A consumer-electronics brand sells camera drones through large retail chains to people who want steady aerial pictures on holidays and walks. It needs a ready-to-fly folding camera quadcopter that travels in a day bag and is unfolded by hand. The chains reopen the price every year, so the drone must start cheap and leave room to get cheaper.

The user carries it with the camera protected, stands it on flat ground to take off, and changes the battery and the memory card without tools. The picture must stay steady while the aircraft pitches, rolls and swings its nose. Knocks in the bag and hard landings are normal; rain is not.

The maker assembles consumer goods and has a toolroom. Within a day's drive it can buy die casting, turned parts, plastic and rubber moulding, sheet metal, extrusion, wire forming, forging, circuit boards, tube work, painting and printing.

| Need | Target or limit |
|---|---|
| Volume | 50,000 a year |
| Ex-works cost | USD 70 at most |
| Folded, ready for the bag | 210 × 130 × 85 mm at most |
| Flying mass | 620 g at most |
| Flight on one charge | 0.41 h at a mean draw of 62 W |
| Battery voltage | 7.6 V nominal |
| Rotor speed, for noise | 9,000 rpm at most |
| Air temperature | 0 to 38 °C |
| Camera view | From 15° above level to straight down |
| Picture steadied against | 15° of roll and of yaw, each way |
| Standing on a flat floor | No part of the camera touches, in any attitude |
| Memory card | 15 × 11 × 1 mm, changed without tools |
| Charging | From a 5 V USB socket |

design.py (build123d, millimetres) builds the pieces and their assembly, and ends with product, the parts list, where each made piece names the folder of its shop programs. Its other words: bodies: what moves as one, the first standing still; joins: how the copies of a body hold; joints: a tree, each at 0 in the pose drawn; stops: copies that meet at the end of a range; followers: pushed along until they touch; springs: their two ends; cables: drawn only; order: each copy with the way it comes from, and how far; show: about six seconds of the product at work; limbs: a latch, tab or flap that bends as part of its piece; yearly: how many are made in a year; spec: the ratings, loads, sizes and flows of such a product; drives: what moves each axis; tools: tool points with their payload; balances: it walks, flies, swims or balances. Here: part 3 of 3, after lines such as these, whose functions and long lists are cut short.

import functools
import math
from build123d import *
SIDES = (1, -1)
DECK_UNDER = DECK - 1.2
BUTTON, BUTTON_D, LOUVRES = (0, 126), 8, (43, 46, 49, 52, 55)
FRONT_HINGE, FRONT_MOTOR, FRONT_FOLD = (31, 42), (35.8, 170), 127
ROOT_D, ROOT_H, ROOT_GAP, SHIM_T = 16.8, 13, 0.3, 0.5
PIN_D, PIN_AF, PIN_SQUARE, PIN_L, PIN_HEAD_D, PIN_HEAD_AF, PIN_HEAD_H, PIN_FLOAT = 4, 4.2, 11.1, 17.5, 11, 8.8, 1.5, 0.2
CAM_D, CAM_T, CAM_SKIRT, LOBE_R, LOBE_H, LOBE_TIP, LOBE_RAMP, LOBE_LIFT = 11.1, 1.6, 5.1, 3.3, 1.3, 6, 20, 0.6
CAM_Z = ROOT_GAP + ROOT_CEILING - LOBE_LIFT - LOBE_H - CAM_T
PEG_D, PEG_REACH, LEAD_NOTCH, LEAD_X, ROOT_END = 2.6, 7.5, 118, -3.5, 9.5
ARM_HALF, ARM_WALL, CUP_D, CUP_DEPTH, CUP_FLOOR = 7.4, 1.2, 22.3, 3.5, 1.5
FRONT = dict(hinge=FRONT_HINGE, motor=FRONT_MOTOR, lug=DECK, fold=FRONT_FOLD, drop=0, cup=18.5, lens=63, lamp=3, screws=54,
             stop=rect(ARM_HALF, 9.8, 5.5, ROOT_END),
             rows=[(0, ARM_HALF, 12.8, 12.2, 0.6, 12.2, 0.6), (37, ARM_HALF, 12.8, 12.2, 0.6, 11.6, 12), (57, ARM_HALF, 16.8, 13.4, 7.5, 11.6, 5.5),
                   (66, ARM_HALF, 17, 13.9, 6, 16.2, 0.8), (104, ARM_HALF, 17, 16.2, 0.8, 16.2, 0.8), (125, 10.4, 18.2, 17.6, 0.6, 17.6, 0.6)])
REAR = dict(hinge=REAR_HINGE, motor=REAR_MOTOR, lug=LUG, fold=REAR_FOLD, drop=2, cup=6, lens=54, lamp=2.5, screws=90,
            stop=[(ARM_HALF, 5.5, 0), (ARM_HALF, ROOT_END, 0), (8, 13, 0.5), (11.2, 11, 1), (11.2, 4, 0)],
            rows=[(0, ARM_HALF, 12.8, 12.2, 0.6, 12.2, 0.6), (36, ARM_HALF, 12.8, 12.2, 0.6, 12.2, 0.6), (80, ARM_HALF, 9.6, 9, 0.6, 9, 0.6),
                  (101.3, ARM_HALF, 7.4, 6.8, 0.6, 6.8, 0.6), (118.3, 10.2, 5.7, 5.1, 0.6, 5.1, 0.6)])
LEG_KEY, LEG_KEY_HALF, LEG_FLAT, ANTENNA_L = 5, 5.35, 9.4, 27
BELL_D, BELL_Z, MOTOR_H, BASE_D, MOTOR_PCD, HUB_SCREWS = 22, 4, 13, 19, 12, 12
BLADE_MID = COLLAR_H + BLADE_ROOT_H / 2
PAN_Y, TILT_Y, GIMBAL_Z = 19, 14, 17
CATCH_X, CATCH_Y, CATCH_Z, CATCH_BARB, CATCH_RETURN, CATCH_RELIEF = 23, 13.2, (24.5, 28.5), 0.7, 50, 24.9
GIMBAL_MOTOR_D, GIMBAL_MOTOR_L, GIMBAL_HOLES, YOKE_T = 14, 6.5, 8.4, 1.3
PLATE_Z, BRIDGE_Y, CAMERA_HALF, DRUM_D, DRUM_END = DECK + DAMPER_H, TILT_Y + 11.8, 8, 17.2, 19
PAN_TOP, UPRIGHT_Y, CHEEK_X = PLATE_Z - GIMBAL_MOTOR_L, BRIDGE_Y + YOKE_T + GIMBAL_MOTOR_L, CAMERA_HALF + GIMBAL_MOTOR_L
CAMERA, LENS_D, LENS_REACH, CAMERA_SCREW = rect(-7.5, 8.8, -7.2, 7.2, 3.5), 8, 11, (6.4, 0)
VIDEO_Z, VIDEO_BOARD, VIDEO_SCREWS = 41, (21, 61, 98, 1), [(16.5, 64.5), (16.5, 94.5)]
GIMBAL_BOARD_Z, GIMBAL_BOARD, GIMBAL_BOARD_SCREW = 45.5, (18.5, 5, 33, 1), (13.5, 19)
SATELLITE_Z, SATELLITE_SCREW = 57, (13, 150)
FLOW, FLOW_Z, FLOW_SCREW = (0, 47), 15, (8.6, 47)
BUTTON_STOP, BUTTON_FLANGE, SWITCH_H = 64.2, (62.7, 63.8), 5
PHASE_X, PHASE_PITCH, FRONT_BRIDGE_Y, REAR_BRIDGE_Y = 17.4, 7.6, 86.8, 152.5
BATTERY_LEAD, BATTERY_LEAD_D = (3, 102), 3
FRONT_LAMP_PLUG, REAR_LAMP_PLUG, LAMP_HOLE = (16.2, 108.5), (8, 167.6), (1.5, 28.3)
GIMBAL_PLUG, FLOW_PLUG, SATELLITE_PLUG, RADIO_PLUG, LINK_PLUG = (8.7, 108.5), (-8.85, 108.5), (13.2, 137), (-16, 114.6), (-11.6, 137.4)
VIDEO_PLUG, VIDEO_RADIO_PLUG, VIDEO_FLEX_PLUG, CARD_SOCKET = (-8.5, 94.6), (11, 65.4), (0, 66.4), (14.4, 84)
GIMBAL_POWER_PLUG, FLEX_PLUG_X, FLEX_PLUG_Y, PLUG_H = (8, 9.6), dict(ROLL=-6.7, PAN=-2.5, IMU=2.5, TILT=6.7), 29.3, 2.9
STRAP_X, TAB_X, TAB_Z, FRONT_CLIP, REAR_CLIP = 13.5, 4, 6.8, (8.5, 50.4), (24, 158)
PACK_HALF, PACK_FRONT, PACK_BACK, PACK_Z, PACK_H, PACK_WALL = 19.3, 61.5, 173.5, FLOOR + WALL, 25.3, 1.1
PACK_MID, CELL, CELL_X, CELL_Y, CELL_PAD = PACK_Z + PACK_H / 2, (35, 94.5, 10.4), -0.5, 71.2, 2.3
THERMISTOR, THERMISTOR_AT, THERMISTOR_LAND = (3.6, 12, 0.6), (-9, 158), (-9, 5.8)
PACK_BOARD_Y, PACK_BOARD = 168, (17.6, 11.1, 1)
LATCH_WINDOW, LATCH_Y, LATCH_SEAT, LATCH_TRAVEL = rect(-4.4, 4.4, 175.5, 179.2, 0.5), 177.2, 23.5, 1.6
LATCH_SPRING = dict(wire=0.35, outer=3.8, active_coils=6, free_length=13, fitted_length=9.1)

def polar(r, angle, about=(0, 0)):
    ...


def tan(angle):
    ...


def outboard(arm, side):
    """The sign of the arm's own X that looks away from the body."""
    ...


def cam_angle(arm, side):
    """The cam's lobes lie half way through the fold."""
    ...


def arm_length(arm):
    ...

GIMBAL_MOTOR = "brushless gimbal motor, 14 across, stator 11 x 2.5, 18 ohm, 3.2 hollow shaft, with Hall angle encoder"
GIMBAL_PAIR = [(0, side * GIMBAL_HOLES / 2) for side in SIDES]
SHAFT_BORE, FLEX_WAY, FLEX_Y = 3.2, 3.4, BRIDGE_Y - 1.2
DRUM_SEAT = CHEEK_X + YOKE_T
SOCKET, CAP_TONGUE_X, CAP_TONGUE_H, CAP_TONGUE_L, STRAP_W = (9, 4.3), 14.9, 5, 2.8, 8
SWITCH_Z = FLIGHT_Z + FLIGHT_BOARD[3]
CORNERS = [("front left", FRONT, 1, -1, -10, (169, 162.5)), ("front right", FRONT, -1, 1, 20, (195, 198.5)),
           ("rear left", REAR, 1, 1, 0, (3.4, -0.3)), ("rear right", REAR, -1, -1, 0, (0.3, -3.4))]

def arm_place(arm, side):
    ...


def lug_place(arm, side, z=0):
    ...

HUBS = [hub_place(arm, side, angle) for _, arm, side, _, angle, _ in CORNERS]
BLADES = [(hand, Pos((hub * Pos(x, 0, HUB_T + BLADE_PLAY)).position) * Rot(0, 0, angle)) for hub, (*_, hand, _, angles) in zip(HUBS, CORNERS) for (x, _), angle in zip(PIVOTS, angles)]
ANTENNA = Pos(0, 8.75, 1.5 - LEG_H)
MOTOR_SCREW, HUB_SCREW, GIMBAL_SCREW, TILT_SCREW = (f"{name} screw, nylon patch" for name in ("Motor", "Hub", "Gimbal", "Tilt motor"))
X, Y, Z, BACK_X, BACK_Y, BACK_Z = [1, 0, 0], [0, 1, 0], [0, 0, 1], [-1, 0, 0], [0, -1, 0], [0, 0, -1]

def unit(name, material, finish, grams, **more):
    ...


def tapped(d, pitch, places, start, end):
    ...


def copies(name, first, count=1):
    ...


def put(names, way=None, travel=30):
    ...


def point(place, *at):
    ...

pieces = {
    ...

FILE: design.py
    "Gimbal motor rotor": unit(GIMBAL_MOTOR, "steel with NdFeB magnets", "steel", 3, threads=tapped(1.6, 0.35, GIMBAL_PAIR, GIMBAL_MOTOR_L, GIMBAL_MOTOR_L - 1.9)),
    "Camera module": unit("camera module, 1/3 inch sensor, f/2.8 lens, 80 degrees, with inertial sensor, 3.3 V 0.5 W", "glass and plastic", "black plastic", 3),
    "Flow camera": unit("optical flow camera module, 3.3 V 0.15 W", "FR4 and plastic", "black plastic", 1.5),
    "Satellite module": unit("GPS and GLONASS receiver with 18 mm patch antenna and compass, 5 V 0.2 W", "ceramic and FR4", "#c9b48f ceramic", 9),
    "Cable clip": unit("self-adhesive cable clip", "PA6", "white plastic", 0.07),
    "Antenna": unit("sleeve dipole antenna, 2.4 and 5 GHz, on coax", "brass", "brass", 0.4),
    "Image processor": unit("image processor with memory, QFN 10 x 10, 0.9 W", "silicon and epoxy", "black plastic", 0.3),
    "Power switch body": unit("tactile switch 6 x 6 x 5, surface mount, 1.6 N", "pa6", "black plastic", 0.25),
    "Power switch button": unit("tactile switch 6 x 6 x 5, surface mount, 1.6 N", "pom", "grey plastic", 0.034),
    "Contact block": unit("battery blade connector, plug, 4 blades, two a pole, 60 A", "PA6-GF30", "black plastic", 3),
    "Contact blade": unit("battery blade connector, plug, 4 blades, two a pole, 60 A", "brass", "gold", 0.3),
    "Battery socket": unit("battery blade connector, socket, 4 ways, two a pole, 60 A", "PA6-GF30 and phosphor bronze", "black plastic", 3),
    "Battery cell": unit("high-voltage lithium polymer pouch cell, 3.8 V 3.4 Ah, 15 C", "lithium polymer", "aluminium", 72),
    "Cell pad": unit("self-adhesive foam strip 4 x 88 x 3.2, squeezed to 2.3", "foam", "black foam", 0.15),
    "Thermistor": unit("film thermistor NTC 100k, B 4100, on two leads", "polyimide", "#c98a2b plastic", 0.05),
    "Gap pad": unit("self-adhesive thermal gap pad 28 x 18 x 1, 3 W/mK, squeezed to 0.8", "silicone", "grey rubber", 1.2),
}

bodies, joints, stops, followers, springs, drives, groups = {"frame": []}, [], [], [], [], [], []
# Feet, cable clips, foam strips, gap pad and thermistor are self-adhesive, and the lower cell lies on adhesive tape.
# The pack's case and the arms' covers are bonded with a methacrylate
joins = [["Port cover-1", "Top shell-1", "snap"], ["Image processor-1", "Video board-1", "solder"], ["Gap pad-1", "Heat spreader-1", "glue"],
         ["Power switch body-1", "Flight board-1", "solder"], ["Tilt pin-1", "Roll yoke-1", "glue"], ["Tilt bearing inner-1", "Tilt pin-1", "press"],
         ["Tilt bearing outer-1", "Camera case right-1", "glue"], ["Battery case upper-1", "Battery case lower-1", "glue"], ["Battery cap-1", "Battery case upper-1", "glue"],
         ["Battery cap-1", "Battery case lower-1", "glue"], ["Battery cell-1", "Battery case lower-1", "glue"], ["Thermistor-1", "Battery cell-1", "glue"],
         *([strip, cell, "glue"] for strip in copies("Cell pad", 1, 2) for cell in copies("Battery cell", 1, 2)),
         *([foot, "Belly cover-1", "glue"] for foot in copies("Body foot", 1, 2)),
         *([clip, seat, "glue"] for clip, seat in zip(copies("Cable clip", 1, 4), ["Deck-1"] * 2 + ["Main body-1"] * 2))]
# Each blade swings freely from its fellow round to the hub, and spin holds it out
BLADE_SWINGS = [((-11.5, 189.6), (-217.1, 11.5)), ((-1.4, 229.6), (-187.1, 1.4)), ((-192, 1.4), (-1.4, 224.9)), ((-224.9, 1.4), (-1.4, 192))]
fitting, opened, spread = {}, {}, {}
blade_count = {1: 0, -1: 0}
for k, (name, arm, side, hand, hub_angle, blade_angles) in enumerate(CORNERS):
    n, pair, end = k + 1, k % 2 + 1, name.split()[0].capitalize()
    beam_copy, cover = f"{end} arm {name.split()[1]}-1", f"{end} arm cover-{pair}"
    closure, foot, lug = (f"Landing leg-{pair}", f"Leg foot-{pair}", "Deck-1") if arm is FRONT else (f"Motor cap-{pair}", f"Cap foot-{pair}", "Belly cover-1")
    antenna_copy = [f"Antenna-{pair}"] * (arm is FRONT)
    fixed = [f"Motor base-{n}", f"Motor stator-{n}", *copies("Motor bearing", 2 * k + 1, 2)]
    motor_screw_copies, cover_screws = copies(MOTOR_SCREW, 3 * k + 1, 3), copies("Arm cover screw", 2 * k + 1, 2)
    hub_screws, pins = copies(HUB_SCREW, 2 * k + 1, 2), copies("Blade pin", 2 * k + 1, 2)
    blade_copies = copies("Propeller blade CCW" if hand > 0 else "Propeller blade CW", blade_count[hand] + 1, 2)
    blade_count[hand] += 2
    fold, rotor = f"{name} fold", f"{name} rotor"
    bodies[f"{name} arm"] = [beam_copy, cover, closure, foot, f"Lamp board-{n}", *antenna_copy, *fixed, *motor_screw_copies, *cover_screws]
    bodies[f"{name} cam"] = [f"Hinge cam-{n}"]
    bodies[rotor] = [f"Motor bell-{n}", f"Propeller hub-{n}", f"Hub cap-{n}", f"Hub cap screw-{n}", *hub_screws, *pins]
    joins += [[cover, beam_copy, "glue"], [foot, closure, "glue"], *([copy, closure, "glue"] for copy in antenna_copy), *([copy, f"Propeller hub-{n}", "press"] for copy in pins)]
    first = {} if arm is FRONT else {f"front {name.split()[1]} fold": FRONT_FOLD}
    opened[fold] = arm["fold"]
    joints += [{"name": fold, "type": "hinge", "on": "frame", "moves": f"{name} arm", "at": point(lug_place(arm, side), 0, 0, 7), "axis": [0, 0, -outboard(arm, side)],
                "range": [0, arm["fold"]], "holds_by": [f"Hinge cam-{n}", beam_copy], "after": first},
               {"name": f"{name} cam", "type": "slide", "on": "frame", "moves": f"{name} cam", "at": point(lug_place(arm, side), 0, 0, CAM_Z), "axis": Z, "range": [LOBE_LIFT - LOBE_H - 0.2, LOBE_LIFT]}]
    stops += [{"joint": fold, "at": at, "between": [beam_copy, lug]} for at in (0, arm["fold"])]
    followers.append({"joint": f"{name} cam", "between": [f"Hinge cam-{n}", beam_copy], "toward": 1})
    springs.append({"copy": f"Hinge spring-{n}", "from": ["frame", point(lug_place(arm, side), 0, 0, PIN_HEAD_H)], "to": [f"{name} cam", point(lug_place(arm, side), 0, 0, CAM_Z)]})
    out = {f"{name} blade {j + 1}": (hub_angle - way * 90 - angle + 180) % 360 - 180 for j, (way, angle) in enumerate(zip(SIDES, blade_angles))}
    spread.update(out)
    joints.append({"name": rotor, "type": "hinge", "on": f"{name} arm", "moves": rotor, "at": point(HUBS[k], 0, 0, -6), "axis": [0, 0, hand], "after": {**first, fold: arm["fold"], **out}})
    for j, (blade_name, span) in enumerate(zip(out, BLADE_SWINGS[k])):
        bodies[blade_name] = [blade_copies[j]]
        joints.append({"name": blade_name, "type": "hinge", "on": rotor, "moves": blade_name, "at": point(BLADES[2 * k + j][1], 0, 0, BLADE_MID), "axis": Z,
                       "range": list(span), "holds_by": "load", "after": {**first, fold: arm["fold"]}})
    drives.append({"joint": rotor, "by": [f"Motor stator-{n}", f"Motor bell-{n}"], "rated": 0.03, "peak": 0.055, "speed": 54000})
    propeller = [put(f"Propeller hub-{n}", Z), put(hub_screws, Z), put(pins, Z), *(put(copy, Z) for copy in blade_copies[::-hand if arm is REAR else hand]), put(f"Hub cap-{n}", Z), put(f"Hub cap screw-{n}", Z)]
    fitting[name] = propeller
    groups.append({"group": f"{name} foot", "steps": [put(closure), *(put(copy, Z, 45) for copy in antenna_copy), put(foot, BACK_Z)]})
    # The hinge is built into the arm and clipped before the leads are laid round it
    hinge = [*(put(f"Hinge {part}-{n}", BACK_Z) for part in ("cam", "spring", "pin")), put(f"Hinge shim-{n}", Z), put(f"Hinge clip-{n}", point(Rot(0, 0, cam_angle(arm, side)), -1, 0, 0), 12)]
    groups.append({"group": f"{name} arm", "steps": [put(beam_copy), *hinge, put([*fixed, f"Motor bell-{n}"], Z), put(f"@{name} foot", BACK_Z), put(motor_screw_copies, BACK_Z, 60),
                                                     put(f"Lamp board-{n}", BACK_Z), put(cover, BACK_Z), put(cover_screws, BACK_Z), *propeller * (arm is REAR)]})

bodies.update({
    "pan yoke": ["Pan yoke-1", "Gimbal motor rotor-1", "Gimbal motor stator-2", *copies(GIMBAL_SCREW, 3, 4)],
    "roll yoke": ["Roll yoke-1", "Gimbal motor rotor-2", "Gimbal motor stator-3", *copies(GIMBAL_SCREW, 7, 2), *copies("Drum cap", 1, 2), *copies(TILT_SCREW, 1, 2),
                  *copies("Drum screw", 1, 2), "Tilt pin-1", "Tilt bearing inner-1"],
    "camera": ["Camera case left-1", "Camera case right-1", "Camera module-1", "Camera screw-1", "Gimbal motor rotor-3", *copies(GIMBAL_SCREW, 9, 2), "Tilt bearing outer-1"],
    "guard": ["Gimbal guard-1"],
    "battery": ["Battery case lower-1", "Battery case upper-1", *copies("Battery cell", 1, 2), *copies("Cell pad", 1, 2), "Thermistor-1", "Battery socket-1", "Battery board-1", "Battery cap-1", "Latch spring-1"],
    "latch": ["Battery latch-1"],
    "button": ["Power button-1", "Power switch button-1"],
})
GUARD_OFF, PINCH = 45, {"left catch": 7.5, "right catch": 7.5}
limbs = [{"name": name, "of": "Gimbal guard-1", "box": [[side * CATCH_X - 2, 7, CATCH_Z[0] - 0.5], [side * CATCH_X + 2, CATCH_Y + 3.5, CATCH_Z[1] + 0.5]],
          "at": [side * (CATCH_X - 0.7), 7, sum(CATCH_Z) / 2], "axis": [0, 0, side], "range": [0, angle]} for (name, angle), side in zip(PINCH.items(), SIDES)]
for name, on, moves, at, axis, span in (("gimbal pan", "frame", "pan yoke", [0, PAN_Y, PAN_TOP], Z, [-20, 20]), ("gimbal roll", "pan yoke", "roll yoke", [0, BRIDGE_Y + YOKE_T, GIMBAL_Z], Y, [-20, 20]),
                                        ("gimbal tilt", "roll yoke", "camera", [0, TILT_Y, GIMBAL_Z], BACK_X, [-105, 30])):
    joints.append({"name": name, "type": "hinge", "on": on, "moves": moves, "at": at, "axis": axis, "range": span, "after": {**PINCH, "guard": GUARD_OFF}})
    drives.append({"joint": name, "by": [f"Gimbal motor {part}-{len(drives) - 3}" for part in ("stator", "rotor")], "rated": 0.002, "peak": 0.003, "speed": 300})
joints += [
    {"name": "guard", "type": "slide", "on": "frame", "moves": "guard", "at": [0, 5, 20], "axis": BACK_Y, "range": [0, GUARD_OFF], "comes_out": True,
     "after": PINCH, "holds_by": ["Gimbal guard-1", "Main body-1"]},
    {"name": "battery", "type": "slide", "on": "frame", "moves": "battery", "at": [0, 120, PACK_MID], "axis": Y, "range": [0, 122], "comes_out": True,
     "after": {"battery latch": LATCH_TRAVEL}, "holds_by": ["Battery latch-1", "Deck-1"]},
    {"name": "battery latch", "type": "slide", "on": "battery", "moves": "latch", "at": [0, LATCH_Y, 30], "axis": BACK_Z, "range": [0, LATCH_TRAVEL]},
    {"name": "power button", "type": "slide", "on": "frame", "moves": "button", "at": [*BUTTON, BUTTON_STOP], "axis": BACK_Z, "range": [0, 0.25]},
]
stops += [{"joint": "battery latch", "at": at, "between": ["Battery latch-1", "Battery cap-1"]} for at in (0, LATCH_TRAVEL)]
stops.append({"joint": "battery", "at": 0, "between": ["Battery case lower-1", "Main body-1"]})
springs.append({"copy": "Latch spring-1", "from": ["battery", [0, LATCH_Y, LATCH_SEAT]], "to": ["latch", [0, LATCH_Y, LATCH_SEAT + LATCH_SPRING["fitted_length"]]]})


def group(name, *steps):
    return {"group": name, "steps": list(steps)}


order = [
    *groups,
    group("pan yoke", put("Pan yoke-1"), put(["Gimbal motor stator-1", "Gimbal motor rotor-1"], Z), put(copies(GIMBAL_SCREW, 3, 2), BACK_Z)),
    # The pin is pressed into its bearing on the bench, with the inner ring on the anvil
    group("tilt bearing", put(["Tilt bearing outer-1", "Tilt bearing inner-1"]), put("Tilt pin-1", BACK_X)),
    group("camera", put("Camera case left-1"), put(["Gimbal motor stator-3", "Gimbal motor rotor-3"], X), put(copies(GIMBAL_SCREW, 9, 2), BACK_X), put("Camera module-1", BACK_X),
          put("Camera case right-1", BACK_X), put("Camera screw-1", BACK_X), put("@tilt bearing", BACK_X)),

    group("gimbal", put("Roll yoke-1"), put(["Gimbal motor stator-2", "Gimbal motor rotor-2"], Y), put(copies(GIMBAL_SCREW, 7, 2), BACK_Y), put("@camera", BACK_Y),
          put("Drum cap-1", X), put(copies(TILT_SCREW, 1, 2), X), put("Drum cap-2", BACK_X), put(copies("Drum screw", 1, 2), BACK_X), put("@pan yoke", Y), put(copies(GIMBAL_SCREW, 5, 2), Y)),
    group("deck", put("Deck-1"), put(["Contact block-1", *copies("Contact blade", 1, 4)], BACK_Z), put(copies("Contact block screw", 1, 2), Z), put(copies("Cable clip", 1, 2), Z),
          put(copies("Damper", 1, 4), Z), put("Gimbal plate-1", Z), put("Heat spreader-1", Z), put(copies("Spreader screw", 1, 2), Z), put("Gap pad-1", Z)),
    group("video board", put("Video board-1"), put("Image processor-1", Z)),
    group("flight board", put("Flight board-1"), put(["Power switch body-1", "Power switch button-1"], Z)),
    group("top shell", put("Top shell-1"), put("Power button-1", BACK_Z), put("Satellite module-1", BACK_Z), put(copies("Sensor screw", 1, 2), BACK_Z)),
    group("belly", put("Belly cover-1"), put(copies("Body foot", 1, 2), BACK_Z), put("@rear left arm", Z), put("@rear right arm", Z)),
    group("battery cap", put("Battery cap-1"), put("Battery latch-1", BACK_Y), put("Latch spring-1", BACK_Y)),
    group("battery", put("Battery case lower-1"), put("Battery socket-1", Z), put("Battery cell-1", Z), put(copies("Cell pad", 1, 2), Z), put("Thermistor-1", Z), put("Battery cell-2", Z),
          put("Battery board-1", Z), put("Battery case upper-1", Z), put("@battery cap", Y)),
    # The rear leads are looped and clipped in the open hinge blocks before the deck closes them; all motor leads are soldered from above
    group("airframe", put("Main body-1"), put("Flow camera-1", Z, 40), put(copies("Sensor screw", 3, 2), Z, 40), put(copies("Cable clip", 3, 2), Z),
          put("@belly", BACK_Z, 50), put(copies("Belly screw", 1, 6), BACK_Z), put("@deck", Z, 40), put(copies("Deck screw", 1, 4), Z),
          put("@gimbal", BACK_Z, 50), put(copies(GIMBAL_SCREW, 1, 2), Z), put("Gimbal board-1", Z), put("@video board", Z), put(copies("Board screw", 1, 6), Z),
          put("@front left arm", Z, 60), put("@front right arm", Z, 60), put("Hinge retainer-1", Z), put(copies("Retainer screw", 1, 4), Z),
          put("@flight board", Z), put(copies("Flight board screw", 1, 4), Z),
          put("@top shell", Z, 40), put(copies("Shell screw", 1, 4), BACK_Z, 60), put("Port cover-1", Z), *fitting["front left"], *fitting["front right"], put("Gimbal guard-1", BACK_Y, 40)),
    put("@battery"),
    {**put("@airframe", BACK_Y, 130), "aside": {"Battery latch-1": [0, 0, -LATCH_TRAVEL]}},
]

# ---------------------------------------------------------------- leads

BEND, PHASE_D, LAMP_D, COAX_D, CORE_D, STRAP_D, TAB_D, FLEX_D = 3.6, 0.9, 0.45, 0.8, 0.5, 0.5, 0.3, 0.15
# In an arm the leads lie one over another, beside the inner wall
LAMP_Z, PHASE_Z, COAX_Z, WALL_X = (2.07, 2.55), (3.25, 4.3, 5.35), 6.3, -4.65
PLUG_Z, COLOURS = SWITCH_Z + PLUG_H, ("red", "black", "white", "yellow", "green", "blue")


def lead(d, finish, *runs, shift=(0, 0, 0)):
    """A lead along straight runs with round bends; a run is (body, place, corners)."""
    corners = [(body, (place * Pos(*at)).position + Vector(shift)) for body, place, points in runs for at in points]
    ways = [(b - a).normalized() for (_, a), (_, b) in zip(corners, corners[1:])]
    through = [(*corners[0], ways[0])]
    for (body, corner), before, after in zip(corners[1:], ways, ways[1:]):
        reach = BEND * max(d, TAB_D) * tan(before.get_angle(after) / 2)
        through += [(body, corner - before * reach, before), (body, corner + after * reach, after)]
    through.append((*corners[-1], ways[-1]))
    return {"d": d, "finish": finish, "through": [[body, [round(v, 2) for v in at], [round(v, 3) for v in way]] for body, at, way in through]}


def run(body, *corners, side=1):
    return body, Pos(), [(side * x, y, z) for x, y, z in corners]


def harness(step, *corners, cores=4):
    """Supply, return and signals side by side."""
    return [lead(CORE_D, f"{colour} plastic", run("frame", *corners), shift=Vector(step) * (k - (cores - 1) / 2)) for k, colour in enumerate(COLOURS[:cores])]


def flex(layer, *runs):
    """One of the gimbal's flexes, at its layer in their bundle."""
    return lead(FLEX_D, "copper", *runs, shift=Vector(1, 1, 1) * (FLEX_D + 0.02) * layer)


def through_arm(name, arm, side, z, *start):
    """Along an arm, round the cam's skirt and out of the root."""
    way = [*start, (LEAD_X, 13, z), (LEAD_X, 5.3, z), (-6.05, 2.25, z), (-6.05, -2.2, z)]
    return f"{name} arm", arm_place(arm, side), [(outboard(arm, side) * x, y, z) for x, y, z in way]


def front_slack(z):
    """The loop between a front root and its clip, and the climb over the video board."""
    x = FRONT_CLIP[0]
    return [(15, 35.6, z), (4.8, 35.6, z), (4.8, 42.5, z), (x, 47, z), (x, 54, z), (x, 65, z + 7)]


def rear_slack(z, y):
    """From a rear root up into the hinge block, and round a loop to its clip."""
    x, level = REAR_CLIP[0], 26.4 + y - 168.3
    return [(24.3, y - 1.5, z), (24.3, y, z + 5), (24.3, y, level), (27, 162, level), (37.5, 160, level), (37.5, 152.2, level), (x, 150.5, level), (x, 161.3, level)]


def rear_riser(y, start, end):
    """Behind the deck's wall, through its notch and past the flight board's edge."""
    return [(21.55, y, start), (21.55, y, 39), (20.35, y, 45), (20.35, y, end)]


# Rails: pack 7.6 V, 42 A at most, from the two cells through the 60 A fuse and protection on the battery board, two sleeved straps, the 60 A blade connector
#   and two 14 AWG leads to the flight board; plus and minus lie together all the way, so that their fields cancel at the compass;
#   5 V 2 A from the flight board's converter to the video board, gimbal board, satellite module and lamps;
#   3.3 V 0.6 A from its regulator to controllers, inertial sensor, barometer, receiver and flow camera.
# Rotor motors, 10 A peak: a six-transistor bridge each on the flight board, three 24 AWG leads through the arm.
# Gimbal motors, 0.3 A peak, and their Hall encoders: a 0.6 A bridge each on the gimbal board, one flex each, through the hollow shafts before them.
# Camera: one flex through all three shafts to the video board, and one from its inertial sensor to the gimbal board, on a 14-way plug where the motors have 8.
# Thermistor between the cells: two leads to the charger on the battery board.
# Flow camera, four cores in a 5-way plug, and satellite module with compass, six cores: a plug each on the flight board; the 4-way plugs all carry 5 V and a serial pair.
# Lamps: two leads an arm, switched on the flight board. Antennas: coax from the left leg to the video board, from the right to the flight board.
# No brakes, fan or stop button: the firmware disarms, and pulling the pack cuts everything.
cables = []
for name, arm, side, *_ in CORNERS:
    end, lift, base = arm_length(arm), arm["lug"] + ROOT_GAP, arm["cup"] - CUP_DEPTH + 0.8
    for k, (z, colour) in enumerate(zip(PHASE_Z, COLOURS)):
        x = 1.3 * (k - 1)
        inside = through_arm(name, arm, side, z, (x, end - math.sqrt(BASE_D ** 2 / 4 - x ** 2), base), (x, end - 13, base), (x, end - 26, z), (WALL_X, end - 34, z), (WALL_X, 20, z))
        if arm is FRONT:
            hole, level = FRONT_BRIDGE_Y + (k - 1) * PHASE_PITCH, lift + z + 13
            way = [*front_slack(lift + z), (PHASE_X, 73, level), (PHASE_X, hole, level), (PHASE_X, hole, SWITCH_Z)]
        else:
            hole, y, level = REAR_BRIDGE_Y - (k - 1) * PHASE_PITCH, 167.4 + 1.1 * k, 52.4 + 1.1 * k
            way = rear_slack(lift + z, 168.3 - 1.1 * k)
            way += [*rear_riser(y, way[-1][2], level), (PHASE_X, hole, level), (PHASE_X, hole, SWITCH_Z)]
        cables.append(lead(PHASE_D, f"{colour} plastic", inside, run("frame", *way, side=side)))
    for k, (z, colour) in enumerate(zip(LAMP_Z, COLOURS)):
        x, y, pin = (2 * k - 1) * outboard(arm, side) * LAMP_HOLE[0], arm["lens"] - LAMP_HOLE[1], k - 0.5
        inside = through_arm(name, arm, side, z, (x, y, arm["lamp"] - LAMP_D / 2), (x, y - 3, min(z, arm["lamp"] - LAMP_D / 2)), (x, y - 7, z))
        if arm is FRONT:
            (x, y), level = FRONT_LAMP_PLUG, 55.5 + 0.5 * k
            way = [*front_slack(lift + z), (FRONT_CLIP[0], 80, level), (x + pin, y, level), (x + pin, y, PLUG_Z)]
        else:
            (x, y), level, riser = REAR_LAMP_PLUG, 53 + 0.5 * k, 169.9 - 0.6 * k
            way = rear_slack(lift + z, riser)
            way += [*rear_riser(165.4 + 0.6 * k, way[-1][2], SWITCH_Z + 1), (14, y - 1.2 + 0.6 * k, level), (x - pin, y, level), (x - pin, y, PLUG_Z)]
        cables.append(lead(LAMP_D, f"{colour} plastic", inside, run("frame", *way, side=side)))
    if arm is FRONT:
        z, leg = COAX_Z, polar(ANTENNA.position.Y, arm["screws"], (0, end))
        inside = through_arm(name, arm, side, z, (*leg, ANTENNA.position.Z + ANTENNA_L), (*leg, z), (0, end, z), (2.2, end - 5, z), (1.9, end - 16, z),
                             (3.6, 90, z), (3.6, 80, z), (WALL_X, 55, z), (WALL_X, 20, z))
        if side > 0:
            way = [*front_slack(lift + z)[:-1], (VIDEO_RADIO_PLUG[0], 57, lift + z + 2.5), (*VIDEO_RADIO_PLUG, VIDEO_Z + 2.6)]
        else:
            x, y = -RADIO_PLUG[0], RADIO_PLUG[1]
            way = [*front_slack(lift + z), (FRONT_CLIP[0], 76, 58), (x - 4, y - 6, 58), (x - 4, y, SWITCH_Z + 5), (x, y, SWITCH_Z + 1.6)]
        cables.append(lead(COAX_D, "grey plastic", inside, run("frame", *way, side=side)))

for k, (side, colour) in enumerate(zip(SIDES, COLOURS)):
    x = BATTERY_LEAD[0]
    cables.append(lead(BATTERY_LEAD_D, f"{colour} rubber", run("frame", (x, 56, DECK_UNDER), (x, 56, 43), (x, 72.5, 59.5), (*BATTERY_LEAD, 59.5), (*BATTERY_LEAD, SWITCH_Z), side=side)))
    # In the pack two copper straps 8 x 0.3, each in a polyimide sleeve, lie on each other along one flank; straps and tabs are drawn by their thickness
    flank, front, back = PACK_HALF - PACK_WALL - 0.3 - 0.55 * k, 68.7 + 0.55 * k, PACK_BOARD_Y - STRAP_D / 2
    land = [(STRAP_X, back)] if side > 0 else [(-STRAP_X, back), (4 - STRAP_X, back), (7 - STRAP_X, back - 0.8)]
    cables.append(lead(STRAP_D, f"{colour} plastic", run("battery", *((x, y, PACK_MID) for x, y in (*land, (flank, back - 0.8 * k), (flank, front), (SOCKET[0], front))))))
    cables += [lead(TAB_D, "nickel", run("battery", (TAB_X, CELL_Y + CELL[1], z), (TAB_X, PACK_BOARD_Y, z), side=side)) for z in (PACK_MID - TAB_Z, PACK_MID + TAB_Z)]
    (x, y), z, down = THERMISTOR_AT, PACK_MID - (CELL_PAD - THERMISTOR[2]) / 2, CELL_Y + CELL[1] + 0.6
    cables.append(lead(TAB_D, "yellow plastic", run("battery", (x + side * 0.8, y + THERMISTOR[1] / 2, z), (x + side * 0.8, down, z),
                                                    *((THERMISTOR_LAND[0] + side * 0.8, at, PACK_MID + THERMISTOR_LAND[1]) for at in (down, PACK_BOARD_Y)))))

video_z, (x, y) = VIDEO_Z + 2.5, LINK_PLUG
cables += [
    *harness((0.55, 0, 0), (-2.6, 43.2, FLOW_Z + 1), (-2.6, 43.2, 48), (-6.2, 51, 48), (-6.2, 62, 48), (-6.2, 76, 60.5), (*FLOW_PLUG, 60.5), (*FLOW_PLUG, PLUG_Z)),
    *harness((0.8, 0, 0), (*GIMBAL_POWER_PLUG, GIMBAL_BOARD_Z + GIMBAL_BOARD[3] + PLUG_H), (*GIMBAL_POWER_PLUG, 54), (8, 30, 59.5), (13.6, 55, 59.5), (13.6, 82, 59.5), (*GIMBAL_PLUG, 59.5), (*GIMBAL_PLUG, PLUG_Z)),
    *harness((0.2, 0.55, 0.5), (VIDEO_PLUG[0], VIDEO_BOARD[2] - 1, video_z), (VIDEO_PLUG[0], 106, video_z), (x, y, video_z), (-20.4, y, video_z), (-20.4, y, 54), (x, y, 54), (x, y, PLUG_Z)),
    *harness((0.6, 0, 0), (5, 143, SATELLITE_Z - 1.1), (5, 137, SATELLITE_Z - 1.1), (11, 113, 58.5), (12, 113, 53.4), (*SATELLITE_PLUG, 53.4), (*SATELLITE_PLUG, PLUG_Z), cores=6),
]

# The gimbal's five flexes are 2.4 wide, and each ends in a plug of that width, which is threaded through the shafts lengthwise.
# They lie stacked and twist in the shafts; each is drawn by its thickness
over_plate, under_pan, behind, outside, turn_down = PLATE_Z + 3.2, PAN_TOP - 4, UPRIGHT_Y + YOKE_T + 1.2, DRUM_SEAT + 0.2, GIMBAL_BOARD[2] + 1.2
from_plug = {name: [(x, FLEX_PLUG_Y + 2.5, GIMBAL_BOARD_Z + 2), (x, turn_down, GIMBAL_BOARD_Z + 2)] for name, x in FLEX_PLUG_X.items()}
to_pan = {name: run("frame", *from_plug[name], (x, turn_down, over_plate), (x, 31, over_plate), (0, 23, over_plate), (0, PAN_Y, over_plate)) for name, x in FLEX_PLUG_X.items()}
to_roll = run("pan yoke", (0, PAN_Y, under_pan), (0, behind, under_pan), (0, behind, GIMBAL_Z))
to_camera = [run("roll yoke", (0, FLEX_Y - 0.3, GIMBAL_Z), (outside, FLEX_Y - 0.3, GIMBAL_Z), (outside, TILT_Y + 6, GIMBAL_Z), (outside + 1, TILT_Y + 3, GIMBAL_Z), (outside + 1, TILT_Y, GIMBAL_Z)),
             run("camera", (4.2, TILT_Y, GIMBAL_Z))]
cables += [
    flex(0, run("frame", *from_plug["PAN"], *((FLEX_PLUG_X["PAN"], y, PLATE_Z - 1) for y in (turn_down, PAN_Y + 6.5)))),
    flex(2, to_pan["ROLL"], run("pan yoke", (0, PAN_Y, under_pan), (0, UPRIGHT_Y - 1.4, under_pan), (2.6, UPRIGHT_Y - 1.4, GIMBAL_Z + 11), (2.6, UPRIGHT_Y - 1.4, GIMBAL_Z + 6.1))),
    flex(-1, to_pan["TILT"], to_roll, run("roll yoke", (0, FLEX_Y - 0.3, GIMBAL_Z), (CHEEK_X - 0.8, FLEX_Y - 0.3, GIMBAL_Z), (CHEEK_X - 0.8, TILT_Y + 7.2, GIMBAL_Z))),
    flex(1, to_pan["IMU"], to_roll, *to_camera),
    flex(0, run("frame", (0, VIDEO_FLEX_PLUG[1] - 3.5, VIDEO_Z + 2), (0, 44, VIDEO_Z + 2), (0, 36, over_plate), (0, PAN_Y, over_plate)), to_roll, *to_camera),
]

spin = lambda turns: {f"{name} rotor": 360 * turns for name, *_ in CORNERS}
product = {
    "name": "Folding camera quadcopter drone", "yearly": 50000, "balances": True,
    "pieces": pieces, "bodies": bodies, "joins": joins, "joints": joints, "stops": stops, "followers": followers, "limbs": limbs, "springs": springs, "drives": drives, "cables": cables, "order": order,
    "tools": [{"on": "Camera module-1", "at": [0, TILT_Y - LENS_REACH + 0.8, GIMBAL_Z], "payload_kg": 0}],
    "show": [{"move": PINCH, "seconds": 0.1}, {"move": {"guard": GUARD_OFF}, "seconds": 0.5},
             {"move": {fold: angle for fold, angle in opened.items() if fold.startswith("front")}, "seconds": 1},
             {"move": {fold: angle for fold, angle in opened.items() if fold.startswith("rear")}, "seconds": 1},
             {"move": spread, "seconds": 0.6},
             {"move": {**spin(2), "gimbal pan": 20, "gimbal roll": -8, "gimbal tilt": 20}, "seconds": 1, "steady": True},
             {"move": {**spin(4), "gimbal pan": -20, "gimbal roll": 12, "gimbal tilt": -30}, "seconds": 1, "steady": True},
             {"move": {**spin(6), "gimbal pan": 0, "gimbal roll": 0, "gimbal tilt": -90}, "seconds": 1, "steady": True}],
    "spec": {"grams": 550, "volts": 7.6, "watts": 62, "run_hours": 0.41, "celsius": [0, 38], "rpm": 9000},
}
